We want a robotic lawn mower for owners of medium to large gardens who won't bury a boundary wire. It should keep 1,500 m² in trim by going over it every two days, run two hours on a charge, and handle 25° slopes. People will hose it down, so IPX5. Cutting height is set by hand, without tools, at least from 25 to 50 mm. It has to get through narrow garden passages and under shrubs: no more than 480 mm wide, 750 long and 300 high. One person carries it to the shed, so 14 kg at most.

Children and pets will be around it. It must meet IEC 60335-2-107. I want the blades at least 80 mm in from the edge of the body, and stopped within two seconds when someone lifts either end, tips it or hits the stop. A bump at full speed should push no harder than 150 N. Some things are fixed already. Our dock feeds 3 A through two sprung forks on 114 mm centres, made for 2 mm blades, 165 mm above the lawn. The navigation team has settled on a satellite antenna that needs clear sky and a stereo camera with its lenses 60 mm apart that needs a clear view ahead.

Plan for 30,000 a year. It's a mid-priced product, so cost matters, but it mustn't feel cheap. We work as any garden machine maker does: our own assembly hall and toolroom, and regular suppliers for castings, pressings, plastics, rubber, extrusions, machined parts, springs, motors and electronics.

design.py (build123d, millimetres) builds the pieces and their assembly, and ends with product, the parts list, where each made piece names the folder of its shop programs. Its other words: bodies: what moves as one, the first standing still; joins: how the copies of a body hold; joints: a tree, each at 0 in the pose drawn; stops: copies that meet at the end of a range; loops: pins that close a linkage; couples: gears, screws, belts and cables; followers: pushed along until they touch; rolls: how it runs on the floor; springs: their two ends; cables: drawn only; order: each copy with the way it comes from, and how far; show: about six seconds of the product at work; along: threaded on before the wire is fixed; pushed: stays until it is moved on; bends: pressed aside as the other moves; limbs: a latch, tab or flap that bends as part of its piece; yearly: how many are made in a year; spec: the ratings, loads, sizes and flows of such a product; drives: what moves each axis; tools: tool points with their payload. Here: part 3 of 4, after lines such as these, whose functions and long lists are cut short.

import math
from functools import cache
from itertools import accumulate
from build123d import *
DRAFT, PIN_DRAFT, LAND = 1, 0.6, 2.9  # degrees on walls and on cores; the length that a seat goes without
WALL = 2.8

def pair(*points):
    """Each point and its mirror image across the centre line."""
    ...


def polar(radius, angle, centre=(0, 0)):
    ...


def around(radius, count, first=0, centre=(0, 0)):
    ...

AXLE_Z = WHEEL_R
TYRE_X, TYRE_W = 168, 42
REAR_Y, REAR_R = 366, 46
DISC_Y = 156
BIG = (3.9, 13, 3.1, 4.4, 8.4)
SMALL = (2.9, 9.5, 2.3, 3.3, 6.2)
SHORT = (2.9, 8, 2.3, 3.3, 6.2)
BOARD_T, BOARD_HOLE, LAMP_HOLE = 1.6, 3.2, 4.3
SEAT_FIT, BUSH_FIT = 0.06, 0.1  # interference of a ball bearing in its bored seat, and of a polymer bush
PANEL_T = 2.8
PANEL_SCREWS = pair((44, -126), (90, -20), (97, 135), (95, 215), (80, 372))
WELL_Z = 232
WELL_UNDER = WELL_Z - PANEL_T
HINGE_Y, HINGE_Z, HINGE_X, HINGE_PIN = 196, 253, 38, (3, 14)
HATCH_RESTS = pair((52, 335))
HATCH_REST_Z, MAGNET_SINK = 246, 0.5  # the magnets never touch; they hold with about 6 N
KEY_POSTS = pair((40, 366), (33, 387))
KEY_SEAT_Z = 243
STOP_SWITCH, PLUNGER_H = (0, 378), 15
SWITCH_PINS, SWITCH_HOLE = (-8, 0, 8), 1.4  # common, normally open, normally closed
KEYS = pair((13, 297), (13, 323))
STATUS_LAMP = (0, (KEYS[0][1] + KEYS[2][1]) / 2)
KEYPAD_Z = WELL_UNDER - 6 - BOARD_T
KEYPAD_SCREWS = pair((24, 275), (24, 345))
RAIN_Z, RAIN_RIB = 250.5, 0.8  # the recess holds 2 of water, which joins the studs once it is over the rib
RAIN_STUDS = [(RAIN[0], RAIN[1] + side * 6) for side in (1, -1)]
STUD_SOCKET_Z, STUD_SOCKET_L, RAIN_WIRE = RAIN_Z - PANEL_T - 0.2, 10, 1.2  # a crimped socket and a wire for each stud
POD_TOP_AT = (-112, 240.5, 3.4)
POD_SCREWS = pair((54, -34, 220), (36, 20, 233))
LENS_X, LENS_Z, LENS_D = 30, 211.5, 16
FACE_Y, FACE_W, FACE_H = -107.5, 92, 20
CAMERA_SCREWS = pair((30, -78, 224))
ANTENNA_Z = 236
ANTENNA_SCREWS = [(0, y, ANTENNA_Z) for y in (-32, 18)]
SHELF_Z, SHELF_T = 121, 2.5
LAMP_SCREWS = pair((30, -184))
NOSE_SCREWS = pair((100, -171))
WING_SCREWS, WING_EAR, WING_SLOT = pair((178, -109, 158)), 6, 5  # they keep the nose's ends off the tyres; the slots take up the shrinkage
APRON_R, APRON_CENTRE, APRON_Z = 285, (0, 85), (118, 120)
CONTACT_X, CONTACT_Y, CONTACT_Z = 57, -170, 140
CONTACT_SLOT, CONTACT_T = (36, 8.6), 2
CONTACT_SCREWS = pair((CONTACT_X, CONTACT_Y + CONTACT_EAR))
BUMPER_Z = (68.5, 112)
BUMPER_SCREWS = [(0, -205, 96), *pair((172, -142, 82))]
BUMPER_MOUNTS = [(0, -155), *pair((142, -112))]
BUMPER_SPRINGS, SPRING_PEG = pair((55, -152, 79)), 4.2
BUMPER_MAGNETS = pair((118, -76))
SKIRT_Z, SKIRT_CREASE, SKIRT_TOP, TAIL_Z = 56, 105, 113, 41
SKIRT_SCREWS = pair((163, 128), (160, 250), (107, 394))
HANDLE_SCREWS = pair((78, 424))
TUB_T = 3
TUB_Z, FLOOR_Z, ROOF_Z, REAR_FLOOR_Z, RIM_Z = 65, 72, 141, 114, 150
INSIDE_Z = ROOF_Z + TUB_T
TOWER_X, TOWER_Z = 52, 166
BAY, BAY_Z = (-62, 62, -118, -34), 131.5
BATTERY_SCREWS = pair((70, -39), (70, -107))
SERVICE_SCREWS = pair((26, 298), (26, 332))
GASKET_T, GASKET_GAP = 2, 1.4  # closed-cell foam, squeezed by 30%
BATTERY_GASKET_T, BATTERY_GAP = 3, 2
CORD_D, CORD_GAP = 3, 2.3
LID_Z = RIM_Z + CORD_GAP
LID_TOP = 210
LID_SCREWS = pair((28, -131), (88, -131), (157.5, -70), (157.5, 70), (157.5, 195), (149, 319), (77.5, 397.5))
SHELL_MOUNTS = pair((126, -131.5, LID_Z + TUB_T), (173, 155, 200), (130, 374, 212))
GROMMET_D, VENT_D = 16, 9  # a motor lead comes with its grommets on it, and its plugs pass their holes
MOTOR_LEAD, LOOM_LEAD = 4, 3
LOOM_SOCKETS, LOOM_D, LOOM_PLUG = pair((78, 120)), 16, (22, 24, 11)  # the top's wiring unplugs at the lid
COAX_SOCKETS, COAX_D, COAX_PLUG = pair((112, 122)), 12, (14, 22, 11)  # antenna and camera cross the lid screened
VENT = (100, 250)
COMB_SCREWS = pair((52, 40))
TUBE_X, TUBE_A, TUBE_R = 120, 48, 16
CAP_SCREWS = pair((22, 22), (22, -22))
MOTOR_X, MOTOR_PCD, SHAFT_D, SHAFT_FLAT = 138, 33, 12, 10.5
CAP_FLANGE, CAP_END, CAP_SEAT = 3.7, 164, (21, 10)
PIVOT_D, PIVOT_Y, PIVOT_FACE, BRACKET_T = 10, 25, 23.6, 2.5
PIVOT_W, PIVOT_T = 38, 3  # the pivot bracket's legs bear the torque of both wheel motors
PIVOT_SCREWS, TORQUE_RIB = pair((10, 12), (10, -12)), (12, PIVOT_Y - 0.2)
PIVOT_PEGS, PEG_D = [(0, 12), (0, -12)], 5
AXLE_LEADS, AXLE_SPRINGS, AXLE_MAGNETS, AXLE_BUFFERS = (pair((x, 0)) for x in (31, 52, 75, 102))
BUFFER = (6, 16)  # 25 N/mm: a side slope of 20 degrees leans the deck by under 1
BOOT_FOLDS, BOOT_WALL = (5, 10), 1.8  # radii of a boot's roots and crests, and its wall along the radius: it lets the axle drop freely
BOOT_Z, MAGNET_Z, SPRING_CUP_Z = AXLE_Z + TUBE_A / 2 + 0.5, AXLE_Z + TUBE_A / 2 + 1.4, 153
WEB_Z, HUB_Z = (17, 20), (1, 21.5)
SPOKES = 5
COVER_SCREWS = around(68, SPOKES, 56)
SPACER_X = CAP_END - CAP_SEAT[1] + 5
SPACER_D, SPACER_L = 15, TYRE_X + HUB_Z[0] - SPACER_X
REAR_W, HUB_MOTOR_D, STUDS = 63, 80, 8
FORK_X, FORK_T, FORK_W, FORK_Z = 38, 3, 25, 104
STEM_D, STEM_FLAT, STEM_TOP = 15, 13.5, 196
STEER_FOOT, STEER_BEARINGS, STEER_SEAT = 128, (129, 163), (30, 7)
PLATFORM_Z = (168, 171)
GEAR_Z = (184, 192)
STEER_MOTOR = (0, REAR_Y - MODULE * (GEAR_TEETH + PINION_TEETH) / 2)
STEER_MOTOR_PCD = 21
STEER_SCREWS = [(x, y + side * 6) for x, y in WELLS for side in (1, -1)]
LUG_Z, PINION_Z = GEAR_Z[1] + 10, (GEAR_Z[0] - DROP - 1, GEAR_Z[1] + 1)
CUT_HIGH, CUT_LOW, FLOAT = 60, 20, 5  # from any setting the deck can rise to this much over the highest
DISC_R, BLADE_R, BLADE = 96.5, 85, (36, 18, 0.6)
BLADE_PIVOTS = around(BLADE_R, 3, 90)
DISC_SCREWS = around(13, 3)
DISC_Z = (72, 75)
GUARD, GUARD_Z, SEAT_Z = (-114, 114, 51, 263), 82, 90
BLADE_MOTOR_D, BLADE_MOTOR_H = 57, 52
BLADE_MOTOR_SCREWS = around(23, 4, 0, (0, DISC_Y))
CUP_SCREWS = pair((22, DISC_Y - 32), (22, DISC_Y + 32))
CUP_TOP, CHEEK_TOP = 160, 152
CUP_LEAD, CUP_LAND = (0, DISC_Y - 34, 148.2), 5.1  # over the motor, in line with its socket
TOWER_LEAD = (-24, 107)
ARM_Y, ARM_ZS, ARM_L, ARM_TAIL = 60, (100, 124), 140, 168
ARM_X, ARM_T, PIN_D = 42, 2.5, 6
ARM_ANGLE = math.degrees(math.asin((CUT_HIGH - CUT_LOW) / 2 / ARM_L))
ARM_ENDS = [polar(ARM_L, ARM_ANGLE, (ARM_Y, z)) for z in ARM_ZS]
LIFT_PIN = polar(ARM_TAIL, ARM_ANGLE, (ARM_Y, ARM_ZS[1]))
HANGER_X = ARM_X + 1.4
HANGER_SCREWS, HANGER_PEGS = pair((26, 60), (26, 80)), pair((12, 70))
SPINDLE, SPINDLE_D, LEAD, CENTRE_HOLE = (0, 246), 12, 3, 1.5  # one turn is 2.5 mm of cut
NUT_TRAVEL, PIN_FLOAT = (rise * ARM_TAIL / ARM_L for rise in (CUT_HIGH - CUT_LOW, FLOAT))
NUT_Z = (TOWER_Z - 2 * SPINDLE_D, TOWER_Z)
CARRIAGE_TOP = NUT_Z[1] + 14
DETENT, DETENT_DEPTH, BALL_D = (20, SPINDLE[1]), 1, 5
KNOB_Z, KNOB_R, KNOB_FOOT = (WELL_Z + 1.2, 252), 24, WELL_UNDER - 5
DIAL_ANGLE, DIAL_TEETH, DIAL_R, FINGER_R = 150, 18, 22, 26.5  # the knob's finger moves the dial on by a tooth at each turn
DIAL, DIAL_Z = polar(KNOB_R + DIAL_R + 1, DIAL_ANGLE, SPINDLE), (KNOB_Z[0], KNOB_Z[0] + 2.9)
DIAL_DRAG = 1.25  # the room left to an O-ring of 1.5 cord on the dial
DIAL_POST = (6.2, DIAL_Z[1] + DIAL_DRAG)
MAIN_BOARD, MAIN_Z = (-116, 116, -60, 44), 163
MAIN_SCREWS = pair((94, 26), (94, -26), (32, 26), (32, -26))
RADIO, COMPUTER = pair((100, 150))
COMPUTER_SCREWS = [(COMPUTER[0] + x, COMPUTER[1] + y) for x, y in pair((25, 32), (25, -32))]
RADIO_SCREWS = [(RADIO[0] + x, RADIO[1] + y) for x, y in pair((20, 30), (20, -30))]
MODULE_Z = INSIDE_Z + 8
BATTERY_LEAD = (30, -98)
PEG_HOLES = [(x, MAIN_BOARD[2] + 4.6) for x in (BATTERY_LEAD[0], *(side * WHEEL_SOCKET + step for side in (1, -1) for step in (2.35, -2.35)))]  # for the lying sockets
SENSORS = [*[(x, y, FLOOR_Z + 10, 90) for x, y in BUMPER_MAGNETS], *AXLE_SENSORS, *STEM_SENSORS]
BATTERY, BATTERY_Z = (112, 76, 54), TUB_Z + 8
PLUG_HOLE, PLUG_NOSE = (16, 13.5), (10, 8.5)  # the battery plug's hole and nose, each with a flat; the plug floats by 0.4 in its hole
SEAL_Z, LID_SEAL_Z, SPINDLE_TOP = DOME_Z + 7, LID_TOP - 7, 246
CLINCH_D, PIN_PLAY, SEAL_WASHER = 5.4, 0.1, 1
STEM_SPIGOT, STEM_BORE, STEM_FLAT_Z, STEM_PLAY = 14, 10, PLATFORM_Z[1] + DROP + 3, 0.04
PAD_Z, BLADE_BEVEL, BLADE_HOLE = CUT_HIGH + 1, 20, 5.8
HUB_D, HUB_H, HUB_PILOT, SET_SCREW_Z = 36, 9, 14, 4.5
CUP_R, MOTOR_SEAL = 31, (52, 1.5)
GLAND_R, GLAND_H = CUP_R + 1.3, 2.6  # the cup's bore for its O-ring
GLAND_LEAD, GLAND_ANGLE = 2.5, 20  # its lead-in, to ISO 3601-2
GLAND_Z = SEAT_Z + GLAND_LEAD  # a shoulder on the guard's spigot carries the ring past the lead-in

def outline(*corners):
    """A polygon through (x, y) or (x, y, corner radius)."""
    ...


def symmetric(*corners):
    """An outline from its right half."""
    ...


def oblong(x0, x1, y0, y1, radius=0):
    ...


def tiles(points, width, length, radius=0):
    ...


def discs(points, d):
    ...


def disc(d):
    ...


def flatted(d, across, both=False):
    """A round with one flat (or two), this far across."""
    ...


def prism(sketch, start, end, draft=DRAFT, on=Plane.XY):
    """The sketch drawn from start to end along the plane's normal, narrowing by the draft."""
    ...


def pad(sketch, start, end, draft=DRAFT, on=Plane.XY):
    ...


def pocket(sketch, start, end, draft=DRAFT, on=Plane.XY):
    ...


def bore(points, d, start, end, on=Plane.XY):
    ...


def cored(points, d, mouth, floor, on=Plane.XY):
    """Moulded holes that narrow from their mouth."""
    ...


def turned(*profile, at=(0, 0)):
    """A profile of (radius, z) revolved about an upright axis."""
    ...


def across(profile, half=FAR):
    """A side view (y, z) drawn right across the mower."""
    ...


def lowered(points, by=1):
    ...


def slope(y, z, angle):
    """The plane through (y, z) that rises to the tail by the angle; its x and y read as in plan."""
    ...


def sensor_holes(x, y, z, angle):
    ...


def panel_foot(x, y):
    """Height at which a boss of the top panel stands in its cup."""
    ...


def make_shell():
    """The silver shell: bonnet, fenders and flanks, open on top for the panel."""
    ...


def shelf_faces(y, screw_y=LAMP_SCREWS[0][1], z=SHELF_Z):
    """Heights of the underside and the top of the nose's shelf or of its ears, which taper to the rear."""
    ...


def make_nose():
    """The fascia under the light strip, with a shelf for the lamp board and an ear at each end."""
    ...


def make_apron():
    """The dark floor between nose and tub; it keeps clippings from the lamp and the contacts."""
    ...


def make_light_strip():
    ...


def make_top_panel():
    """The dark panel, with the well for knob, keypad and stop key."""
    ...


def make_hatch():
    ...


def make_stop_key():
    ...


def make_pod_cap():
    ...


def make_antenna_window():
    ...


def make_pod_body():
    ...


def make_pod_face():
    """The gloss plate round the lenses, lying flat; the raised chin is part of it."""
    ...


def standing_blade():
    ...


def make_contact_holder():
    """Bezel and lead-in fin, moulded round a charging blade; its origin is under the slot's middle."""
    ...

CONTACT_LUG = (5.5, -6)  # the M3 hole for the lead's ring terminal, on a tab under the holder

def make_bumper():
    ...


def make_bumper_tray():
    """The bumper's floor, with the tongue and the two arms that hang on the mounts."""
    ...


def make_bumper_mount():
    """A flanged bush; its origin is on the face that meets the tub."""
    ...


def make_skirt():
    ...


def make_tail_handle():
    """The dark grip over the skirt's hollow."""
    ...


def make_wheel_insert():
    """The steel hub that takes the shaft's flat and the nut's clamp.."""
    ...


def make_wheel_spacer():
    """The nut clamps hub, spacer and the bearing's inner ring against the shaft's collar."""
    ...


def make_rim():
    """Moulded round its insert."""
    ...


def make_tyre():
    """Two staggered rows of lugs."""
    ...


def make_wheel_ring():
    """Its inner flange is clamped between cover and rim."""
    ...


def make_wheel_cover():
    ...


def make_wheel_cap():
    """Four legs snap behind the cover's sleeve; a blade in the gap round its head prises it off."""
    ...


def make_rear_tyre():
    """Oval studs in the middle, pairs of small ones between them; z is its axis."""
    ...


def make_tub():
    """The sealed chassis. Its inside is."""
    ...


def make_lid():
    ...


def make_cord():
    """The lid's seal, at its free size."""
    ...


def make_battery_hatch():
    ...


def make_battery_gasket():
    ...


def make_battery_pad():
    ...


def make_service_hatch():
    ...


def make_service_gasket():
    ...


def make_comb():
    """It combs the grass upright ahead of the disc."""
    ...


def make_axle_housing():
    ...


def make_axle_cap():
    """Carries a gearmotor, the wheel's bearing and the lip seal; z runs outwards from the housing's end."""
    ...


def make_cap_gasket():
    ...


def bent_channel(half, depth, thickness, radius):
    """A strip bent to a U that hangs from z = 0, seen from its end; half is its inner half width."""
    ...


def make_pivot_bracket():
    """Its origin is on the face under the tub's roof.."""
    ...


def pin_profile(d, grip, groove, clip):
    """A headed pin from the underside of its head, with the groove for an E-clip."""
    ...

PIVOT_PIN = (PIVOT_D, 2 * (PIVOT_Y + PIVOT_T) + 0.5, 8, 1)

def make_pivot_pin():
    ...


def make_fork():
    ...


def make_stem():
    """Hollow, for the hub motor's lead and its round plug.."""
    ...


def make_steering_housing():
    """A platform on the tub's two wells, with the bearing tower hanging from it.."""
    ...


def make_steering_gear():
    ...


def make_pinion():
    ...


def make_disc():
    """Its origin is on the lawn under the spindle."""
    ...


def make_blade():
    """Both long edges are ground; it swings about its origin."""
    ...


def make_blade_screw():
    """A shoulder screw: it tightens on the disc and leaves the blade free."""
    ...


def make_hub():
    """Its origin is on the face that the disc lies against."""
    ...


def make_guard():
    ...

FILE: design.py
def make_motor_cup():
    """A bell over the cutting motor, with two cheeks for the arms' pins.."""
    axis, y = (0, DISC_Y), ARM_ENDS[0][0]
    cheek = outline((DISC_Y + 14, SEAT_Z), (y + 9, SEAT_Z), (y + 8, CHEEK_TOP, 7), (DISC_Y + 15, CHEEK_TOP, 7))
    mouth = GLAND_R + GLAND_LEAD * math.tan(math.radians(GLAND_ANGLE))
    gland = [(mouth + 1, SEAT_Z - 1), (mouth + 1, SEAT_Z), (mouth, SEAT_Z, 0.3), (GLAND_R, GLAND_Z, 1), (GLAND_R, GLAND_Z + GLAND_H), (CUP_R, GLAND_Z + GLAND_H)]
    with BuildPart() as cup:
        add(turned((0, SEAT_Z), (CUP_R + 4.6, SEAT_Z), (CUP_R + 4.5, GLAND_Z + 4), (CUP_R + 2.8, GLAND_Z + 5), (CUP_R + 2, CUP_TOP, 4), (0, CUP_TOP), at=axis))
        pad(symmetric((0, DISC_Y - 37), (27, DISC_Y - 37, 5), (39.9, DISC_Y + 13), (39.9, y + 9.5), (0, y + 9.5)), SEAT_Z, SEAT_Z + 3)
        add([across(cheek) & solid for solid in prism(tiles(pair((ARM_X - ARM_T - 2, y)), 3.8, 90), SEAT_Z + 1, CHEEK_TOP + 1, 0.6)])
        pad(tiles([(0, DISC_Y + 21)], 2 * (ARM_X - ARM_T - 1.5), 3.2), SEAT_Z + 1, CHEEK_TOP - 6, 0.6)
        pad(discs(CUP_SCREWS, BIG[4]), SEAT_Z + 2, SEAT_Z + 13)
        pad(oblong(-11.5, 11.5, CUP_LEAD[1] - 0.55, DISC_Y - 24), SEAT_Z + 1, CUP_TOP, PIN_DRAFT)  # the grommet's land
        add(turned((0, SEAT_Z - 1), *gland, (CUP_R - 0.8, CUP_TOP - 2.8, 1.5), (0, CUP_TOP - 2.8), at=axis), mode=Mode.SUBTRACT)
        pad(oblong(-11, 11, CUP_LEAD[1] + 1, CUP_LEAD[1] + CUP_LAND + 0.1), CUP_TOP - 2, CUP_LEAD[2] - 12, PIN_DRAFT)  # and its back
        cored(CUP_SCREWS, BIG[2], SEAT_Z, SEAT_Z + 11)
        bore([(0, CUP_LEAD[2])], GROMMET_D, -CUP_LEAD[1] + 1, -CUP_LEAD[1] - 8, Plane.XZ)
        bore(ARM_ENDS, PIN_D + 0.1, -50, 50, Plane.YZ)
    return cup.part


HANGER_LEG = [(88, 0), (88, -12, 4), (ARM_Y + 9, -34, 6), (ARM_Y + 9, ARM_ZS[0] - 8 - TOWER_Z, 6), (52, ARM_ZS[0] - 8 - TOWER_Z, 6), (52, 0)]


def make_hanger():
    """Holds the arms' front pins."""
    with BuildPart() as hanger:
        pad(bent_channel(HANGER_X, 90, BRACKET_T, BRACKET_T), -40, -100, 0, Plane.XZ)
        add(across(outline(*HANGER_LEG)), mode=Mode.INTERSECT)
        bore([(ARM_Y, z - TOWER_Z) for z in ARM_ZS], PIN_D + PIN_PLAY, -60, 60, Plane.YZ)
        bore(HANGER_SCREWS, CLINCH_D, 1, -4)
        bore(HANGER_PEGS, PEG_D, 1, -4)
    return hanger.part


ARM_WEB, ARM_H, ARM_TOP = (12, 38), 8, 14.5  # where the web joins the two sides; half the sides' height; the web over the pins
ARM_SIDE = [(ARM_WEB[1], ARM_TOP), (ARM_WEB[1], ARM_H, 1.5), *[(y, z, ARM_H - 1) for y, z in ((ARM_TAIL + ARM_H, ARM_H), (ARM_TAIL + ARM_H, -ARM_H), (-ARM_H, -ARM_H), (-ARM_H, ARM_H))], (ARM_WEB[0], ARM_H, 1.5), (ARM_WEB[0], ARM_TOP)]
ARM_EYE = PIN_D + 2


def make_arm():
    """Two sides joined by a web."""
    with BuildPart() as arm:
        pad(bent_channel(ARM_X - ARM_T, 40, ARM_T, ARM_T).translate((0, ARM_TOP)), 20, -200, 0, Plane.XZ)
        add(across(outline(*ARM_SIDE)), mode=Mode.INTERSECT)
        bore([(y, 0) for y in (0, ARM_L, ARM_TAIL)], ARM_EYE, -50, 50, Plane.YZ)
    return arm.part


LONG_PIN = (PIN_D, 2 * (HANGER_X + BRACKET_T) + 0.5, 5, 0.7)
SHORT_PIN = (PIN_D, 2 * (ARM_X + 1) + 0.5, 5, 0.7)


def make_front_pin():
    with BuildPart() as pin:
        add(turned(*pin_profile(*LONG_PIN)))
    return pin.part


def make_rear_pin():
    with BuildPart() as pin:
        add(turned(*pin_profile(*SHORT_PIN)))
    return pin.part


SPINDLE_FOOT = NUT_Z[0] - NUT_TRAVEL
SPINDLE_GROOVES = (SPINDLE_FOOT - 1.15, SEAL_Z, LID_SEAL_Z - 1.5)
SPINDLE_FLAT, SPINDLE_THREAD = (KNOB_FOOT - 1, 10), (SPINDLE_FOOT + 1, NUT_Z[1] + 0.5)


def spindle_profile():
    """Three grooves for E-clips: the nut's lower stop and a collar behind each O-ring."""
    radius, points = SPINDLE_D / 2, [(SPINDLE_D / 2 - 0.5, SPINDLE_FOOT - 3.5), (SPINDLE_D / 2, SPINDLE_FOOT - 3)]
    for z in SPINDLE_GROOVES:
        points += [(radius, z), (4.5, z), (4.5, z + 1.15), (radius, z + 1.15)]
    return [*points, (radius, SPINDLE_TOP - 1), (radius - 1, SPINDLE_TOP)]


def make_height_screw():
    with BuildPart() as screw:
        foot = spindle_profile()[0][1]
        add(turned((0, foot + CENTRE_HOLE), (CENTRE_HOLE, foot), *spindle_profile(), (CENTRE_HOLE, SPINDLE_TOP), (0, SPINDLE_TOP - CENTRE_HOLE)))
        pocket(oblong(-10, 10, SPINDLE_FLAT[1] - SPINDLE_D / 2, 10), SPINDLE_FLAT[0], SPINDLE_TOP + 1, 0)
    return screw.part


def make_height_nut():
    """Its fork rides on the tub's rib.."""
    low, high = NUT_Z
    with BuildPart() as nut:
        pad(disc(19), low, high, PIN_DRAFT)
        pad(tiles(pair((3.7, 13)), 3, 13), low, high, PIN_DRAFT)
        for side in (1, -1):  # a lead-in for the carriage's slot
            pocket(outline((side * 3.1, high + 0.4), (side * 5.5, high - 3), (side * 5.5, high + 0.4)), -9.5, -21, 0, Plane.XZ)
        bore([(0, 0)], SPINDLE_D, low - 1, high + 1)
    return nut.part


CARRIAGE_Z, FINGERS, FINGER_END = LIFT_PIN[1] - PIN_D / 2 - 3.7, (7.5, -7.5), LIFT_PIN[0] - SPINDLE[1] - 6
KEEL_W, KEEL_H, FINGER_COVE = 2.8, 10, 1.8  # the lower finger stops the deck as it falls back from a bump
CARRIAGE_BORE, CARRIAGE_LEAD = 19.8, (0.8, 3)  # a lead-in of this width and length takes the skirt over the screw's lowest clip
CARRIAGE_FOOT = NUT_Z[1] - NUT_TRAVEL - PIN_FLOAT - 2 * CARRIAGE_LEAD[1]  # the skirt stays on the nut over the whole float


def make_carriage():
    """It rests on the nut, and its sleeve slides up the screw when the deck rides over a bump."""
    low, gap = CARRIAGE_Z, PIN_D / 2 + 0.1
    with BuildPart() as carriage:
        pad(disc(25), low, NUT_Z[1] + 3, PIN_DRAFT)
        pad(disc(17.4), NUT_Z[1] + 2, CARRIAGE_TOP, PIN_DRAFT)
        pad(oblong(-4.5, 4.5, FINGER_END, -10), low, LIFT_PIN[1] - gap)
        fillet(carriage.edges().sort_by_distance((0, -12.5, LIFT_PIN[1] - gap))[0], FINGER_COVE)
        pad(disc(25), low, CARRIAGE_FOOT, PIN_DRAFT)
        pad(oblong(-KEEL_W / 2, KEEL_W / 2, FINGER_END, -10), low, low - KEEL_H, PIN_DRAFT)  # a keel under the finger, on the skirt
        pad(oblong(-4.1, 4.1, FINGER_END + 0.1, FINGER_END + 1.6), LIFT_PIN[1] - gap - 0.5, LIFT_PIN[1] - gap + 1.5)  # it keeps the adjuster on the pin
        pad(tiles(pair((6.5, 13)), 3.2, 10), low, TOWER_Z - PIN_FLOAT - 0.5, PIN_DRAFT)
        pad(Sketch([oblong(x - 2, x + 2, FINGER_END, -6) for x in FINGERS]), LIFT_PIN[1] + gap, LIFT_PIN[1] + gap + 3.5)
        for end, draft in ((NUT_Z[1], PIN_DRAFT), (CARRIAGE_FOOT, -DRAFT)):
            pocket(disc(CARRIAGE_BORE) + oblong(-5.7, 5.7, 0, 20), low, end, draft)
        (width, length), inside = CARRIAGE_LEAD, CARRIAGE_BORE / 2 + (low - CARRIAGE_FOOT) * math.tan(math.radians(DRAFT))
        add(turned((0, CARRIAGE_FOOT), (inside + width, CARRIAGE_FOOT), (inside - width, CARRIAGE_FOOT + 2 * length), (0, CARRIAGE_FOOT + 2 * length)).rotate(Axis.Z, 90), mode=Mode.SUBTRACT)
        pocket(disc(SPINDLE_D + 0.5), NUT_Z[1], CARRIAGE_TOP, PIN_DRAFT)
    return carriage.part


def make_knob():
    """A push-on clip keeps it in the top panel. The ball in its notch holds its flat to the tail."""
    low, high = KNOB_Z
    apex = DETENT_DEPTH + BALL_D / 2 * (math.sqrt(2) - 1)
    with BuildPart() as knob:
        add(turned((0, KNOB_FOOT), (7.9, KNOB_FOOT), (8, low), (KNOB_R, low), (KNOB_R - 0.1, low + 3.5, 1), (8.1, low + 3.5), (7.9, high - 3, 1.5), (0, high - 3)))
        pad(tiles([(0, 0)], 2 * KNOB_R - 4, 4.2, 1.8), low + 3, high - 4, 2)
        pad(outline(*[polar(radius, DIAL_ANGLE + 180 + angle) for radius, angle in ((KNOB_R - 1, -4), (FINGER_R, -0.8), (FINGER_R, 0.8), (KNOB_R - 1, 4))]), *DIAL_Z, 0)
        pocket(flatted(SPINDLE_D + 0.2, SPINDLE_FLAT[1] + 0.2), SPINDLE_TOP + 0.8, KNOB_FOOT - 1, -PIN_DRAFT)
        add(turned((0, KNOB_FOOT), (7, KNOB_FOOT), (4, KNOB_FOOT + 4), (0, KNOB_FOOT + 4)), mode=Mode.SUBTRACT)
        add(turned((0, low + apex), (apex + 0.5, low - 0.5), (0, low - 0.5), at=(DETENT[0], 0)), mode=Mode.SUBTRACT)
    return knob.part


def make_dial():
    """A tick for each 2.5 of cut and a long one for each 10, read at the pointer behind it."""
    (low, high), step, root = DIAL_Z, 360 / DIAL_TEETH, DIAL_R - 3
    with BuildPart() as dial:
        pad(outline(*[polar(radius, DIAL_ANGLE + 180 + step * k + angle) for k in range(DIAL_TEETH) for radius, angle in ((root, -4), (DIAL_R, -1), (DIAL_R, 1), (root, 4))]), low, high, 0)
        ticks = [oblong(root - (5 if k % 4 else 9), root - 1, -0.4, 0.4).rotate(Axis.Z, 90 + step * k) for k in range(round(NUT_TRAVEL / LEAD) + 1)]
        pocket(Sketch(ticks), high, high - 0.4, 0)
        bore([(0, 0)], DIAL_POST[0] + 0.3, low, high)
    return dial.part


# ---------------------------------------------------------------- boards and what lies on them


def board(plan, holes, d=BOARD_HOLE):
    with BuildPart() as laminate:
        pad(plan, 0, BOARD_T, 0)
        bore(holes, d, -1, 3)
    return laminate.part


KEYPAD_BOARD, LAMP_BOARD, SENSOR_BOARD = (-29, 29, 270, 384), (-66, 66, -190, -177), (-15, 15, -7, 7)


def make_main_board():
    return board(oblong(*MAIN_BOARD, 3) - discs(PEG_HOLES, 3), MAIN_SCREWS)


def make_keypad_board():
    return board(oblong(*KEYPAD_BOARD, 3) - discs([(STOP_SWITCH[0] + x, STOP_SWITCH[1]) for x in SWITCH_PINS], SWITCH_HOLE), KEYPAD_SCREWS)


def make_lamp_board():
    return board(oblong(*LAMP_BOARD, 2), LAMP_SCREWS, LAMP_HOLE)


def make_sensor_board():
    return board(oblong(*SENSOR_BOARD, 2), sensor_holes(0, 0, 0, 0))


def make_keymat():
    """Four keys and the status lamp's lens, on a skirt that stands on the keypad board.."""
    low, y = KEYPAD_Z + BOARD_T, STATUS_LAMP[1]
    with BuildPart() as mat:
        pad(tiles([(0, y)], 48, 56, 4), low, WELL_UNDER, 2)
        pocket(tiles([(0, y)], 44, 52, 2), low - 1, WELL_UNDER - 1.2, 2)
        pad(tiles([(0, y)], 47, 55, 3.5) - tiles([(0, y)], 44, 52, 2), WELL_UNDER - 0.5, WELL_UNDER + 0.7, 5)  # a bead that seals on the panel
        pad(discs(KEYS, 12), WELL_UNDER - 0.5, WELL_Z + 2.5, 3)
        pad(discs([STATUS_LAMP], 3), WELL_UNDER - 0.5, WELL_Z, 3)
        pocket(discs(KEYS, 9.4), WELL_UNDER - 2, WELL_Z + 0.5, 3)
        pad(discs(KEYS, 3.6), WELL_Z + 1, low + 5.3, 2)  # onto the switches
    return mat.part


SPREADER = (66, 150, 2)


def make_heat_spreader():
    """The vision computer lies on it.."""
    with BuildPart() as plate:
        pad(tiles([(0, 0)], *SPREADER[:2], 4), 0, SPREADER[2], 0)
        bore([(x - COMPUTER[0], y - COMPUTER[1]) for x, y in COMPUTER_SCREWS], SMALL[3], -1, 3)
    return plate.part


RAIN_STUD = [(0, -8), (1.2, -8), (1.54, -7.5), (1.54, 0), (2.6, 0), (2.6, 0.8), (2.2, 1.2), (1.3, 1.2), (1.3, 2.7), (1, 3), (0, 3)]


def make_rain_stud():
    """Its shank is knurled, and bites into the top panel."""
    with BuildPart() as stud:
        add(turned(*RAIN_STUD))
    return stud.part


# ---------------------------------------------------------------- bought parts, to their outer sizes


def solid_of(*profile):
    with BuildPart() as part:
        add(turned(*profile))
    return part.part


def ring(inner, outer, height):
    return solid_of((inner / 2, 0), (outer / 2, 0), (outer / 2, height), (inner / 2, height))


def rod(d, length):
    return solid_of((0, 0), (d / 2, 0), (d / 2, length), (0, length))


def tapping_screw(d, length, *_):
    head, high = 0.95 * d, 0.83 * d
    return solid_of((0, -length), (0.1 * d, -length), (d / 2, 0.8 * d - length), (d / 2, 0), (head, 0), (head, 0.55 * high), (0.62 * d, high), (0, high))


def pan_screw(d, length, head, high):
    return solid_of((0, -length), (0.39 * d, -length), (d / 2, 0.12 * d - length), (d / 2, 0), (head / 2, 0), (head / 2, 0.45 * high), (0.3 * head, high), (0, high))


def hex_nut(d, flats, height, collar=0):
    with BuildPart() as nut:
        with BuildSketch():
            RegularPolygon(flats / 2, 6, major_radius=False)
        extrude(amount=height)
        if collar:
            pad(disc(flats - 0.8), height, height + collar, 15)
        bore([(0, 0)], d, 0, height + collar)
    return nut.part


def e_clip(groove, outside, thickness):
    """Open towards +x."""
    with BuildPart() as clip:
        pad(disc(outside) - disc(groove) - outline((0, -0.4 * groove), (outside, -0.55 * groove), (outside, 0.55 * groove), (0, 0.4 * groove)), 0, thickness, 0)
    return clip.part


def o_ring(inner, cord):
    with BuildPart() as seal:
        Torus((inner + cord) / 2, cord / 2)
    return seal.part


def steel_ball(d):
    with BuildPart() as ball:
        Sphere(d / 2)
    return ball.part


def grommet(wall):
    """Its flange lies on z = 0 and its barb behind the wall; the bore is drawn as stretched round its lead."""
    hole, lead = GROMMET_D / 2, MOTOR_LEAD / 2 + 0.05
    return solid_of((lead, -wall - 1.3), (hole - 0.5, -wall - 1.3), (hole + 0.7, -wall), (hole + 0.25, -wall), (hole + 0.25, 0), (hole + 2, 0), (hole + 2, 1.5), (lead, 1.5))


def snap_in(hole, flange, above, below):
    """A part that snaps into a hole in the tub or the lid; its flange lies on z = 0. above and below are (radius, length)."""
    radius, barb = hole / 2 - 0.02, -TUB_T - 0.1
    return solid_of((0, -below[1]), (below[0], -below[1]), (below[0], barb - 1.5), (radius + 0.42, barb), (radius, barb), (radius, 0), (flange / 2, 0), (flange / 2, 2), (above[0], 2), (above[0], above[1]), (0, above[1]))


def make_axle_boot():
    """A bellows that snaps into the axle, at z = 0. Its cone grips the motor's lead, by which it is then drawn up into the tub's roof."""
    neck, roof, lead = GROMMET_D / 2 + 0.15, ROOF_Z - BOOT_Z, MOTOR_LEAD / 2 + 0.05
    folds = [(BOOT_FOLDS[k % 2], 1.2 + (roof - 2.4) * k / 4) for k in range(5)]
    foot = [(6, 0), (6, -6.2), (7.4, -6.2), (neck + 0.55, -4.15), (neck, -4.15), (neck, 0), (10, 0), (10, folds[0][1])]
    head = [(10, folds[-1][1]), (10, roof), (neck, roof), (neck, roof + TUB_T), (neck + 0.55, roof + TUB_T), (6.5, roof + 6), (lead, roof + 6.5), (lead, roof + 3.5), (6, roof + 2.5), (6, roof)]
    return solid_of(*foot, *folds, *head, *[(radius - BOOT_WALL, z) for radius, z in folds[::-1]])


def angle_plug(size, hole):
    """It sits over the spigot of the socket in a hole of this size."""
    with BuildPart() as plug:
        pad(tiles([(0, 0)], *size[:2], 3), 0, size[2], 0)
        bore([(0, 0)], hole - 2, 0, 7)
    return plug.part


def make_battery_plug():
    """It goes in from the bay, so that the pack presses its flange against the roof, at z = 0."""
    (d, flat), barb = PLUG_HOLE, TUB_T + 0.1
    with BuildPart() as plug:
        pad(disc(d + 5), -2, 0, 0)
        pad(flatted(d - 0.8, flat - 0.8), 0, barb, 0)
        pad(flatted(d + 0.8, flat + 0.8), barb, barb + 2, 20)
        pad(disc(8), barb + 2, barb + 4, 0)
        pad(flatted(*PLUG_NOSE), -2, -8.5, 0)
        pad(flatted(*PLUG_NOSE), -8.5, -10.5, 30)
    return plug.part


def make_ring_terminal():
    """Its barrel points along +x."""
    with BuildPart() as lug:
        pad(disc(6) + oblong(0, 7, -2, 2) - disc(3.2), 0, 0.8, 0)
        pad(discs([(0, 2.2)], 4.4), 6, 13, 0, Plane.YZ)
    return lug.part


def make_stud_socket():
    """It is pushed onto a rain stud's shank; its mouth is at z = 0 and its crimp below."""
    return solid_of((0, -STUD_SOCKET_L), (1.1, -STUD_SOCKET_L), (1.1, -6.5), (2, -6), (2, 0), (1.8, 0), (1.52, -0.4), (1.52, -5.5), (0, -5.5))


def flanged_bush(d, length, flange):
    """Its wall and its flange are 1 thick; the outside is drawn free, the bore as pressed in."""
    outer = (d + BUSH_FIT) / 2 + 1
    return solid_of((d / 2 + 0.03, -1), (flange / 2, -1), (flange / 2, 0), (outer, 0), (outer, length), (d / 2 + 0.03, length))


def motor_case(profile, shaft, holes, d):
    """A motor's fixed part: its face is z = 0, with tapped holes."""
    with BuildPart() as case:
        add(turned(*profile))
        bore([(0, 0)], shaft + 0.1, 5, -20)
        bore(holes, d, 1, -MOTOR_TAP)
    return case.part


def motor_shaft(profile, flat, start, end):
    with BuildPart() as shaft:
        add(turned(*profile))
        pocket(oblong(-10, 10, flat, 10), start, end, 0)
    return shaft.part


MOTOR_TAP, MOTOR_SOCKET = 8, (16, 11)
WHEEL_SEAT = TYRE_X + HUB_Z[0] - MOTOR_X
WHEEL_THREAD = (TYRE_X + HUB_Z[1] - MOTOR_X - 0.5, TYRE_X + HUB_Z[1] - MOTOR_X + 13)
WHEEL_MOTOR_HOLES, STEER_MOTOR_HOLES, BLADE_MOTOR_HOLES = around(MOTOR_PCD / 2, 4, 45), around(STEER_MOTOR_PCD / 2, 3, -90), around(23, 4)
HUB_HALF = 29


def make_wheel_motor():
    return motor_case([(0, 1.5), (8.9, 1.5), (8.9, 0), (20, 0), (20, -46), (18, -46), (18, -96), (0, -96)], SHAFT_D, WHEEL_MOTOR_HOLES, 3)


def make_wheel_shaft():
    low, high = WHEEL_THREAD
    collar = [(6, 2), (7.25, 2), (7.25, CAP_END - CAP_SEAT[1] - MOTOR_X), (6, CAP_END - CAP_SEAT[1] - MOTOR_X)]
    return motor_shaft([(0, -19.9), (6, -19.9), *collar, (6, low - 0.5), (5.5, low), (4, low), (4, high - 0.7), (3.3, high), (0, high)], SHAFT_FLAT - SHAFT_D / 2, WHEEL_SEAT - 1.5, high)


def make_steering_motor():
    return motor_case([(0, 2), (6, 2), (6, 0), (14, 0), (14, -48), (0, -48)], 6, STEER_MOTOR_HOLES, 3)


def make_steering_shaft():
    low, top = (z - PLATFORM_Z[0] for z in PINION_Z)
    return motor_shaft([(0, -19.9), (3, -19.9), (3, top - 0.4), (2.6, top), (0, top)], 2.5, low, top + 1)


def make_blade_motor():
    radius = BLADE_MOTOR_D / 2
    with BuildPart() as motor:
        add(motor_case([(0, 0), (radius, 0), (radius, 3 - BLADE_MOTOR_H), (radius - 3, -BLADE_MOTOR_H), (0, -BLADE_MOTOR_H)], 8, BLADE_MOTOR_HOLES, 4))
        pad(tiles([(0, 0)], 14, MOTOR_SOCKET[0], 1), -BLADE_MOTOR_H, -BLADE_MOTOR_H - MOTOR_SOCKET[1], 0)
    return motor.part


def make_blade_shaft():
    """The flat stops short of the end, so that a slack set screw still keeps the hub on."""
    end = SEAT_Z - DISC_Z[1] + 2.5
    return motor_shaft([(0, -19.9), (3.99, -19.9), (3.99, end - 0.5), (3.5, end), (0, end)], 3.5, end - 11, end - 3.5)


def make_hub_motor():
    """The turning shell; z is its axis."""
    radius = HUB_MOTOR_D / 2
    with BuildPart() as shell:
        add(turned((7.1, -HUB_HALF - 2), (12, -HUB_HALF - 2), (radius - 2, -HUB_HALF), (radius, -HUB_HALF), (radius, HUB_HALF), (radius - 2, HUB_HALF), (12, HUB_HALF + 2), (7.1, HUB_HALF + 2)))
        for side in (1, -1):
            bore(around(32, 5, 30), 5, side * (HUB_HALF - 1.5), side * (HUB_HALF + 2))
    return shell.part


def make_hub_axle():
    with BuildPart() as axle:
        pad(disc(14), -FORK_X, FORK_X, 0)
        for side in (1, -1):
            pad(flatted(10, 8, both=True), side * FORK_X, side * 62, 0)
    return axle.part


def make_battery():
    with BuildPart() as pack:
        pad(tiles([(0, 0)], *BATTERY[:2], 8), 0, BATTERY[2], 0)
        fillet(pack.edges().group_by(Axis.Z)[-1], 3)
        socket = flatted(*(size + 0.4 for size in PLUG_NOSE)).translate((BATTERY_LEAD[0], BATTERY_LEAD[1] - (BAY[2] + BAY[3]) / 2))
        pocket(socket, BATTERY[2], BATTERY[2] - 7, 0)
        pocket(socket, BATTERY[2] - 1, BATTERY[2], -45)
    return pack.part


def make_camera():
    """Two lenses on an aluminium bar with a flange for its screws."""
    top = CAMERA_SCREWS[0][2]
    with BuildPart() as camera:
        pad(oblong(-45, 45, -93, -86), LENS_Z - 9.5, top, 0)
        pad(oblong(-38, 38, -87, -73), top - 2, top, 0)
        pad(discs(pair((LENS_X, LENS_Z)), LENS_D), 92, 0.5 - FACE_Y, 0, Plane.XZ)
        pocket(discs(pair((LENS_X, LENS_Z)), LENS_D - 3) - discs(pair((LENS_X, LENS_Z)), 7), 1 - FACE_Y, -0.5 - FACE_Y, 0, Plane.XZ)
        bore(CAMERA_SCREWS, SMALL[3], top - 3, top + 1)
    return camera.part


def make_antenna():
    """A ceramic patch on its ground plane."""
    z, y = ANTENNA_Z, (ANTENNA_SCREWS[0][1] + ANTENNA_SCREWS[1][1]) / 2
    with BuildPart() as antenna:
        pad(tiles([(0, y)], 50, 59, 3), z - BOARD_T, z, 0)
        pad(tiles([(0, y)], 36, 36, 3), z, z + 5, 0)
        bore(ANTENNA_SCREWS, SMALL[3], z - 3, z + 1)
    return antenna.part


def plug_in_module(holes, height):
    """A board with a shielded can."""
    xs, ys = [p[0] for p in holes], [p[1] for p in holes]
    with BuildPart() as module:
        pad(oblong(min(xs) - 4, max(xs) + 4, min(ys) - 4, max(ys) + 4, 2), 0, BOARD_T, 0)
        pad(oblong(min(xs), max(xs), min(ys) + 6, max(ys) - 6, 1), BOARD_T, height, 0)
        bore(holes, SMALL[3], -1, 3)
    return module.part


def make_stop_switch():
    with BuildPart() as switch:
        pad(tiles([(0, 0)], 20, 6.4), 0, 10, 0)
        pad(discs([(x, 0) for x in SWITCH_PINS], SWITCH_HOLE - 0.3), 0, -3.5, 0)
        bore([(0, 0)], 3.2, 10, 2)
    return switch.part


# Coil springs: outside, wire, active coils, free length, fitted length.
BALL_Z = KNOB_Z[0] + DETENT_DEPTH - BALL_D / 2
AXLE_SPRING = (11, 1, 12, 37, SPRING_CUP_Z - AXLE_Z - TUBE_A / 2)
BUMPER_SPRING = (12, 1.4, 6, 32.6, 30.65)
KEY_SPRING = (9, 0.6, 4, 15, KEY_SEAT_Z - WELL_Z)
DETENT_SPRING = (4.8, 0.5, 8, 14, BALL_Z - 1.63 - (WELL_Z - 12))


def coil(outer, wire, coils, free, fitted):
    return ring(outer - 2 * wire, outer, fitted)


def make_axle_spring():
    return coil(*AXLE_SPRING)


def make_bumper_spring():
    return coil(*BUMPER_SPRING)


def make_key_spring():
    return coil(*KEY_SPRING)


def make_detent_spring():
    return coil(*DETENT_SPRING)


# ---------------------------------------------------------------- places

FLIP = Rot(180, 0, 0)
SIDES = [Rot(0, 0, 0), Rot(0, 0, 180)]  # left, right
TO_X = Plane.YZ.location  # turns a piece's z to +x
AXLE = Pos(0, 0, AXLE_Z)
STEM = Pos(0, REAR_Y, 0)
REAR_HUB = Pos(0, REAR_Y, REAR_R) * TO_X
DISC = Pos(0, DISC_Y, 0)
HUB = DISC * Pos(0, 0, DISC_Z[1])

ARMS = [Pos(0, ARM_Y, z) * Rot(ARM_ANGLE, 0, 0) for z in ARM_ZS]
ARM_EYES = [(arm, y) for arm, ys in zip(ARMS, ((0, ARM_L), (0, ARM_L, ARM_TAIL))) for y in ys]
CONTACTS = [Pos(x, y, CONTACT_Z) for x, y in pair((CONTACT_X, CONTACT_Y))]
LUGS_AT = [place * Pos(CONTACT_T / 2, *CONTACT_LUG) * TO_X for place in CONTACTS]
SENSOR_PLACES = [Pos(x, y, z) * Rot(0, 0, angle) for x, y, z, angle in SENSORS]


def at(points, part, z=None, turn=Rot(0, 0, 0)):
    return [Pos(*p[:2], p[2] if z is None else z) * turn * part for p in points]


def on_axle(x, part, points=((0, 0),), turn=Rot(0, 0, 0)):
    """Copies for both sides, with their z along the axle, outwards."""
    return [side * AXLE * Pos(x, 0, 0) * TO_X * Pos(*p) * turn * part for side in SIDES for p in points]


def on_pins(points, x, part, turn=Rot(0, 0, 0)):
    return [Pos(x, y, z) * TO_X * turn * part for y, z in points]


if __name__ == "__main__":
    big, small, short = (tapping_screw(*size) for size in (BIG, SMALL, SHORT))
    m3x8, m4x8, m4x10 = pan_screw(3, 8, 5.6, 2.4), pan_screw(4, 8, 8, 3.1), pan_screw(4, 10, 8, 3.1)
    clinch = solid_of((2, -0.9), (2.7, -0.9), (2.7, 0), (3.95, 0), (3.95, 2), (2, 2))
    m4_seal = ring(4.1, 9, SEAL_WASHER)
    rear_pins, front_pins = [*ARM_ENDS, LIFT_PIN], [(ARM_Y, z) for z in ARM_ZS]
    assembly = Compound(children=[
        make_tub(),  # Tub-1
        make_lid(),  # Lid-1
        Pos(0, 0, RIM_Z + CORD_D / 2 - 0.3) * make_cord(),  # Lid seal-1
        *at(LID_SCREWS, big, LID_Z + TUB_T),  # Lid screw
        *at(LOOM_SOCKETS, snap_in(LOOM_D, 22, (LOOM_D / 2 - 1, 8), (7.4, 8)), LID_TOP),  # Loom socket
        *at(LOOM_SOCKETS, angle_plug(LOOM_PLUG, LOOM_D), LID_TOP + 2),  # Loom plug
        *at(COAX_SOCKETS, snap_in(COAX_D, 17, (COAX_D / 2 - 1, 8), (5.4, 8)), LID_TOP),  # Coax socket
        *at(COAX_SOCKETS, angle_plug(COAX_PLUG, COAX_D), LID_TOP + 2),  # Coax plug
        *at([VENT], snap_in(VENT_D, 16, (7, 4), (4.1, 5)), LID_TOP),  # Vent
        *at([BATTERY_LEAD], make_battery_plug(), BAY_Z),  # Battery plug
        *at([TOWER_LEAD], grommet(TUB_T), TOWER_Z + TUB_T),  # Tub grommet
        *at(AXLE_LEADS, make_axle_boot(), BOOT_Z),  # Axle boot
        make_shell(),  # Shell-1
        *at(lowered(SHELL_MOUNTS, TUB_T), big, turn=FLIP),  # Shell screw
        make_nose(),  # Nose-1
        make_light_strip(),  # Light strip-1
        Pos(0, 0, SHELF_Z + SHELF_T) * make_lamp_board(),  # Lamp board-1
        *at([(x, y, shelf_faces(y)[0] - 0.03) for x, y in LAMP_SCREWS], big, turn=FLIP),  # Nose screw
        *at(WING_SCREWS, big, turn=FLIP),  # Nose screw
        make_apron(),  # Apron-1
        *at(NOSE_SCREWS, big, APRON_Z[0] + 0.5, FLIP),  # Apron screw
        *[place * make_contact_holder() for place in CONTACTS],  # Contact holder
        *[place * standing_blade() for place in CONTACTS],  # Contact blade
        *[place * make_ring_terminal() for place in LUGS_AT],  # Ring terminal
        *[place * Pos(0, 0, 0.8) * pan_screw(3, 4, 5.6, 2.4) for place in LUGS_AT],  # Terminal screw
        *at(CONTACT_SCREWS, big, CONTACT_Z, FLIP),  # Contact screw
        make_top_panel(),  # Top panel-1
        *at([(x, y, panel_foot(x, y) - WALL) for x, y in PANEL_SCREWS], small, turn=FLIP),  # Panel screw
        *at(RAIN_STUDS, make_rain_stud(), RAIN_Z),  # Rain stud
        *at(RAIN_STUDS, make_stud_socket(), STUD_SOCKET_Z),  # Stud socket
        make_hatch(),  # Hatch-1
        *[Pos(x - HINGE_PIN[1] / 2, HINGE_Y, HINGE_Z) * TO_X * rod(*HINGE_PIN) for x, _ in pair((HINGE_X + 2.6, 0))],  # Hinge pin
        *at(HATCH_RESTS, rod(6, 3), HATCH_REST_Z + MAGNET_SINK),  # Hatch magnet
        *at(HATCH_RESTS, rod(6, 3), HATCH_REST_Z - 3 - MAGNET_SINK),  # Catch magnet
        make_stop_key(),  # Stop key-1
        *at(KEY_POSTS, make_key_spring(), WELL_Z),  # Key spring
        *at(KEY_POSTS, ring(4.3, 9, 0.8), WELL_UNDER - 0.8),  # Key washer
        *at(KEY_POSTS, small, WELL_UNDER - 0.8, FLIP),  # Key screw
        Pos(0, 0, KEYPAD_Z) * make_keypad_board(),  # Keypad board-1
        make_keymat(),  # Keymat-1
        *at(KEYPAD_SCREWS, short, KEYPAD_Z, FLIP),  # Keypad screw
        *at([STOP_SWITCH], make_stop_switch(), KEYPAD_Z + BOARD_T),  # Stop switch
        *at([STOP_SWITCH], rod(3.1, 8), KEYPAD_Z + BOARD_T + PLUNGER_H - 8),  # Switch plunger
        make_pod_cap(),  # Pod cap-1
        make_pod_body(),  # Pod body-1
        Pos(0, FACE_Y, LENS_Z - 1) * Plane.XZ.location * make_pod_face(),  # Pod face-1
        slope(*POD_TOP_AT).offset(0.5).location * make_antenna_window(),  # Antenna window-1
        *at(lowered(POD_SCREWS, PANEL_T), small, turn=FLIP),  # Pod screw
        make_camera(),  # Stereo camera-1
        *at(lowered(CAMERA_SCREWS, 2), small, turn=FLIP),  # Camera screw
        make_antenna(),  # Antenna-1
        *at(lowered(ANTENNA_SCREWS, BOARD_T), short, turn=FLIP),  # Antenna screw
        make_bumper(),  # Bumper-1
        make_bumper_tray(),  # Bumper tray-1
        *at(lowered(BUMPER_SCREWS, WALL), big, turn=FLIP),  # Bumper screw
        *at(BUMPER_MAGNETS, rod(8, 2), BUMPER_Z[0] + 0.8),  # Bumper magnet
        *at(BUMPER_SPRINGS, make_bumper_spring(), turn=Rot(-90, 0, 0)),  # Bumper spring
        *at(BUMPER_MOUNTS, make_bumper_mount(), FLOOR_Z),  # Bumper mount
        *at(BUMPER_MOUNTS, big, FLOOR_Z - 3, FLIP),  # Mount screw
        make_skirt(),  # Skirt-1
        *at(SKIRT_SCREWS, big, SKIRT_TOP - TUB_T, FLIP),  # Skirt screw
        make_tail_handle(),  # Tail handle-1
        *at(HANDLE_SCREWS, big, SKIRT_TOP - TUB_T, FLIP),  # Handle screw
        Pos(0, (BAY[2] + BAY[3]) / 2, BATTERY_Z) * make_battery(),  # Battery-1
        Pos(0, (BAY[2] + BAY[3]) / 2, BATTERY_Z + BATTERY[2]) * make_battery_pad(),  # Battery pad-1
        Pos(0, 0, TUB_Z - BATTERY_GASKET_T) * make_battery_gasket(),  # Battery gasket-1
        make_battery_hatch(),  # Battery hatch-1
        *at(BATTERY_SCREWS, big, TUB_Z - BATTERY_GAP - WALL + 0.7, FLIP),  # Battery screw
        Pos(0, 0, REAR_FLOOR_Z - GASKET_T) * make_service_gasket(),  # Service gasket-1
        make_service_hatch(),  # Service hatch-1
        *at(SERVICE_SCREWS, small, REAR_FLOOR_Z - GASKET_GAP - 2.2, FLIP),  # Service screw
        make_comb(),  # Comb-1
        *at(COMB_SCREWS, big, FLOOR_Z - 3, FLIP),  # Comb screw
        Pos(0, 0, MAIN_Z) * make_main_board(),  # Main board-1
        *at(MAIN_SCREWS, small, MAIN_Z + BOARD_T),  # Board screw
        Pos(*COMPUTER, MODULE_Z) * make_heat_spreader(),  # Heat spreader-1
        Pos(0, 0, MODULE_Z + SPREADER[2]) * plug_in_module(COMPUTER_SCREWS, 12),  # Vision computer-1
        *at(COMPUTER_SCREWS, small, MODULE_Z + SPREADER[2] + BOARD_T),  # Computer screw
        Pos(0, 0, MODULE_Z) * plug_in_module(RADIO_SCREWS, 8),  # Radio module-1
        *at(RADIO_SCREWS, short, MODULE_Z + BOARD_T),  # Radio screw
        *[place * make_sensor_board() for place in SENSOR_PLACES],  # Sensor board
        *at([(*p, sensor[2] + BOARD_T) for sensor in SENSORS for p in sensor_holes(*sensor)], short),  # Sensor screw
        AXLE * make_axle_housing(),  # Axle housing-1
        *[side * AXLE * Pos(0, PIVOT_FACE, 0) * Rot(90, 0, 0) * flanged_bush(PIVOT_D, 8, 18) for side in SIDES],  # Pivot bush
        Pos(0, 0, ROOF_Z) * make_pivot_bracket(),  # Pivot bracket-1
        *at(PIVOT_SCREWS, clinch, ROOF_Z - PIVOT_T, FLIP),  # Pivot nut
        *at(PIVOT_SCREWS, m4_seal, INSIDE_Z),  # Pivot washer
        *at(PIVOT_SCREWS, m4x10, INSIDE_Z + SEAL_WASHER),  # Pivot screw
        AXLE * Pos(0, -PIVOT_Y - PIVOT_T, 0) * Rot(-90, 0, 0) * make_pivot_pin(),  # Pivot pin-1
        AXLE * Pos(0, PIVOT_PIN[1] - PIVOT_Y - PIVOT_T, 0) * Rot(-90, 0, 0) * e_clip(8, 16, 1),  # Pivot clip-1
        *at(AXLE_SPRINGS, make_axle_spring(), AXLE_Z + TUBE_A / 2),  # Axle spring
        *at(AXLE_BUFFERS, ring(*BUFFER, AXLE_SPRING[4]), AXLE_Z + TUBE_A / 2),  # Axle buffer
        *at(AXLE_MAGNETS, rod(10, 5), MAGNET_Z),  # Axle magnet
        *on_axle(TUBE_X, make_cap_gasket()),  # Cap gasket
        *on_axle(TUBE_X, make_axle_cap()),  # Axle cap
        *on_axle(TUBE_X + CAP_FLANGE, small, CAP_SCREWS),  # Cap screw
        *on_axle(MOTOR_X, make_wheel_motor()),  # Wheel gearmotor
        *on_axle(MOTOR_X, make_wheel_shaft()),  # Wheel shaft
        *on_axle(MOTOR_X + 3, ring(3.1, 6, SEAL_WASHER), WHEEL_MOTOR_HOLES),  # Gearmotor washer
        *on_axle(MOTOR_X + 3 + SEAL_WASHER, m3x8, WHEEL_MOTOR_HOLES),  # Gearmotor screw
        *on_axle(CAP_END - CAP_SEAT[1], ring(15.5, CAP_SEAT[0], 5)),  # Wheel bearing outer
        *on_axle(CAP_END - CAP_SEAT[1], ring(SHAFT_D, 14.9, 5)),  # Wheel bearing inner
        *on_axle(CAP_END - 4.6, ring(SPACER_D - 0.2, 21.2, 4)),  # Wheel seal
        *on_axle(SPACER_X, make_wheel_spacer()),  # Wheel spacer
        *on_axle(TYRE_X, make_wheel_insert()),  # Wheel insert
        *on_axle(TYRE_X, make_rim()),  # Rim
        *on_axle(TYRE_X, make_tyre()),  # Tyre
        *on_axle(TYRE_X, make_wheel_ring()),  # Wheel ring
        *on_axle(TYRE_X, make_wheel_cover()),  # Wheel cover
        *on_axle(TYRE_X + WEB_Z[0], small, COVER_SCREWS, FLIP),  # Cover screw
        *on_axle(TYRE_X + HUB_Z[1], ring(8.4, 16, 1.6)),  # Wheel washer
        *on_axle(TYRE_X + HUB_Z[1] + 1.6, hex_nut(8, 13, 6.8, 2.4)),  # Wheel nut
        *on_axle(TYRE_X, make_wheel_cap()),  # Wheel cap
        make_steering_housing(),  # Steering housing-1
        *at(STEER_SCREWS, big, PLATFORM_Z[1]),  # Steering screw
        *[STEM * Pos(0, 0, z) * ring(21.8, *STEER_SEAT) for z in STEER_BEARINGS],  # Stem bearing outer
        *[STEM * Pos(0, 0, z) * ring(STEM_D + 2, 21.2, STEER_SEAT[1]) for z in STEER_BEARINGS],  # Stem bearing inner
        *[STEM * place * flanged_bush(STEM_D, 8, 21) for place in (Pos(0, 0, STEER_BEARINGS[0]), Pos(0, 0, STEER_BEARINGS[1] + STEER_SEAT[1]) * FLIP)],  # Stem bush
        STEM * Pos(0, 0, REAR_FLOOR_Z + TUB_T) * ring(17.8, 26.2, 5),  # Stem seal-1
        Pos(*STEER_MOTOR, PLATFORM_Z[0]) * make_steering_motor(),  # Steering gearmotor-1
        Pos(*STEER_MOTOR, PLATFORM_Z[0]) * make_steering_shaft(),  # Steering shaft-1
        *at(around(STEER_MOTOR_PCD / 2, 3, -90, STEER_MOTOR), m3x8, PLATFORM_Z[1]),  # Steering motor screw
        Pos(*STEER_MOTOR, PINION_Z[0]) * make_pinion(),  # Pinion-1
        STEM * make_steering_gear(),  # Steering gear-1
        STEM * Pos(0, 0, GEAR_Z[1] - 7) * ring(21, 27, 4),  # Angle magnet-1
        STEM * make_stem(),  # Stem-1
        STEM * Pos(0, 0, GEAR_Z[1] + 0.1) * e_clip(12, 23, 1.3),  # Stem clip-1
        STEM * Pos(0, 0, FORK_Z + 8) * ring(MOTOR_LEAD + 0.1, STEM_BORE + 1.2, 8),  # Stem plug-1
        STEM * make_fork(),  # Fork-1
        REAR_HUB * Rot(0, 0, 90) * make_hub_axle(),  # Hub motor axle-1
        REAR_HUB * make_hub_motor(),  # Hub motor-1
        REAR_HUB * make_rear_tyre(),  # Rear tyre-1
        *[STEM * side * Pos(FORK_X + FORK_T, 0, REAR_R) * TO_X * ring(10.5, 20, 2) for side in SIDES],  # Axle washer
        *[STEM * side * Pos(FORK_X + FORK_T + 2, 0, REAR_R) * TO_X * hex_nut(10, 16, 8.4, 3) for side in SIDES],  # Axle nut
        make_guard(),  # Guard-1
        make_motor_cup(),  # Motor cup-1
        DISC * Pos(0, 0, GLAND_Z + 1) * o_ring(61, 2),  # Cup seal-1
        DISC * Pos(0, 0, SEAT_Z - MOTOR_SEAL[1] * 0.375) * o_ring(*MOTOR_SEAL),  # Motor seal-1
        *at([CUP_LEAD], grommet(CUP_LAND), turn=Rot(90, 0, 0)),  # Cup grommet
        *at(CUP_SCREWS, big, SEAT_Z - 3, FLIP),  # Cup screw
        DISC * Pos(0, 0, SEAT_Z) * FLIP * make_blade_motor(),  # Cutting motor-1
        HUB * Pos(0, 0, SEAT_Z - DISC_Z[1]) * Rot(0, 0, -90) * FLIP * make_blade_shaft(),  # Cutting shaft-1
        *at(BLADE_MOTOR_SCREWS, m4x8, SEAT_Z - 3, FLIP),  # Cutting motor screw
        HUB * make_hub(),  # Hub-1
        HUB * Rot(0, 0, 180) * Pos(3.5 + 12, 0, SET_SCREW_Z) * TO_X * solid_of((0, -12), (1.9, -12), (2.5, -11.4), (2.5, 0), (0, 0)),  # Set screw-1
        DISC * make_disc(),  # Disc-1
        *[DISC * copy for copy in at(DISC_SCREWS, m4x10, DISC_Z[0], FLIP)],  # Disc screw
        *[DISC * copy for copy in at(BLADE_PIVOTS, solid_of((2, -8), (2.5, -8), (2.5, 0), (2, 0)), PAD_Z, FLIP)],  # Blade insert
        *[DISC * Rot(0, 0, 90 + 120 * k) * Pos(BLADE_R, 0, CUT_HIGH) * make_blade() for k in range(3)],  # Blade
        *[DISC * copy for copy in at(BLADE_PIVOTS, make_blade_screw(), CUT_HIGH, FLIP)],  # Blade screw
        Pos(0, 0, TOWER_Z) * make_hanger(),  # Hanger-1
        *at(HANGER_SCREWS, clinch, TOWER_Z - BRACKET_T, FLIP),  # Hanger nut
        *at(HANGER_SCREWS, m4_seal, TOWER_Z + TUB_T),  # Hanger washer
        *at(HANGER_SCREWS, m4x10, TOWER_Z + TUB_T + SEAL_WASHER),  # Hanger screw
        *[place * make_arm() for place in ARMS],  # Arm
        *[arm * Pos(0, y, 0) * side * Pos(-ARM_X, 0, 0) * TO_X * flanged_bush(PIN_D, ARM_T, 12) for arm, y in ARM_EYES for side in SIDES],  # Arm bush
        *on_pins(front_pins, -HANGER_X - BRACKET_T, make_front_pin()),  # Front pin
        *on_pins(front_pins, LONG_PIN[1] - HANGER_X - BRACKET_T, e_clip(5, 11, 0.7)),  # Front clip
        *on_pins(rear_pins, -ARM_X - 1, make_rear_pin()),  # Rear pin
        *on_pins(rear_pins, SHORT_PIN[1] - ARM_X - 1, e_clip(5, 11, 0.7)),  # Rear clip
        Pos(*SPINDLE) * make_height_screw(),  # Height screw-1
        Pos(*SPINDLE) * make_height_nut(),  # Height nut-1
        Pos(*SPINDLE) * make_carriage(),  # Carriage-1
        *[Pos(*SPINDLE, z) * e_clip(9, 18.5, 1.1) for z in SPINDLE_GROOVES],  # Screw clip
        *[Pos(*SPINDLE, z) * o_ring(12, 2) for z in (SEAL_Z - 1.6, LID_SEAL_Z + 1.3)],  # Screw seal
        Pos(*SPINDLE) * make_knob(),  # Knob-1
        Pos(*SPINDLE, WELL_UNDER - 0.5) * ring(15.85, 28, 0.4),  # Knob clip-1
        Pos(*DIAL) * make_dial(),  # Dial-1
        Pos(*DIAL, DIAL_Z[1] + DIAL_DRAG / 2) * o_ring(6, 1.5),  # Drag ring-1
        Pos(*DIAL, DIAL_POST[1]) * ring(4.3, 9, 0.8),  # Dial washer-1
        Pos(*DIAL, DIAL_POST[1] + 0.8) * short,  # Dial screw-1
        Pos(*DETENT, BALL_Z) * steel_ball(BALL_D),  # Detent ball-1
        Pos(*DETENT, WELL_Z - 12) * make_detent_spring(),  # Detent spring-1
    ])


# ---------------------------------------------------------------- the product

UP, DOWN, LEFT, RIGHT, BACK, FRONT = (0, 0, 1), (0, 0, -1), (1, 0, 0), (-1, 0, 0), (0, 1, 0), (0, -1, 0)
SILVER, BLACK, DARK = "#9c9ea1 paint", "#1c1c1e plastic", "#3a3b3e plastic"


def made(name, material, finish, **more):
    return {name: {"folder": name.lower().replace(" ", "_"), "material": material, "finish": finish, **more}}


def bought(what, *names, **more):
    return {name: {"bought": what, **more} for name in names}


def tapped(points, d, pitch, start, end):
    return [{"male": False, "d": d, "pitch": pitch, "from": [*p[:2], start], "to": [*p[:2], end]} for p in points]


def each(name, count, first=1):
    return [f"{name}-{k}" for k in range(first, first + count)]


def one(*names, k=1):
    return [f"{name}-{k}" for name in names]


def put(copies, way=None, travel=30, **more):
    return {"put": [copies] if isinstance(copies, str) else copies, **({"from": way, "travel": travel} if way else {}), **more}


def group(name, first, *steps):
    return {"group": name, "steps": [put(first), *steps]}


def opposite(way):
    return tuple(-c for c in way)


def hinge(name, on, moves, point, axis, span=None, **more):
    return {"name": name, "type": "hinge", "on": on, "moves": moves, "at": point, "axis": axis, **({"range": span} if span else {}), **more}


def slide(name, moves, point, axis, span, on="frame", **more):
    return {"name": name, "type": "slide", "on": on, "moves": moves, "at": point, "axis": axis, "range": span, **more}


def wheel_parts(k):
    return [*one("Wheel shaft", "Wheel bearing inner", "Wheel spacer", "Wheel insert", "Rim", "Tyre", "Wheel ring", "Wheel cover", "Wheel washer", "Wheel nut", "Wheel cap", k=k), *each("Cover screw", SPOKES, SPOKES * (k - 1) + 1)]


def drive_group(k, out):
    return group(
        f"drive {k}", f"Axle cap-{k}",
        put(one("Wheel bearing outer", "Wheel bearing inner", k=k), out),
        put(one("Wheel gearmotor", "Wheel shaft", k=k), opposite(out), 100),
        put(each("Gearmotor washer", 4, 4 * k - 3), out, 80), put(each("Gearmotor screw", 4, 4 * k - 3), out, 80),
        put(f"Wheel seal-{k}", out, 60),
    )


def wheel_steps(k, out):
    return [
        group(f"wheel {k}", f"Wheel insert-{k}", put(f"Rim-{k}", out), put(f"Tyre-{k}", in_place="poured"), put(f"Wheel ring-{k}", out), put(f"Wheel cover-{k}", out), put(each("Cover screw", SPOKES, SPOKES * (k - 1) + 1), opposite(out))),
        put(f"Wheel spacer-{k}", out, 60), put(f"@wheel {k}", out, 60), put(f"Wheel washer-{k}", out), put(f"Wheel nut-{k}", out), put(f"Wheel cap-{k}", out),
    ]


def arm_group(k, bushes):
    return group(f"arm {k}", f"Arm-{k}", put(bushes[::2], RIGHT), put(bushes[1::2], LEFT))
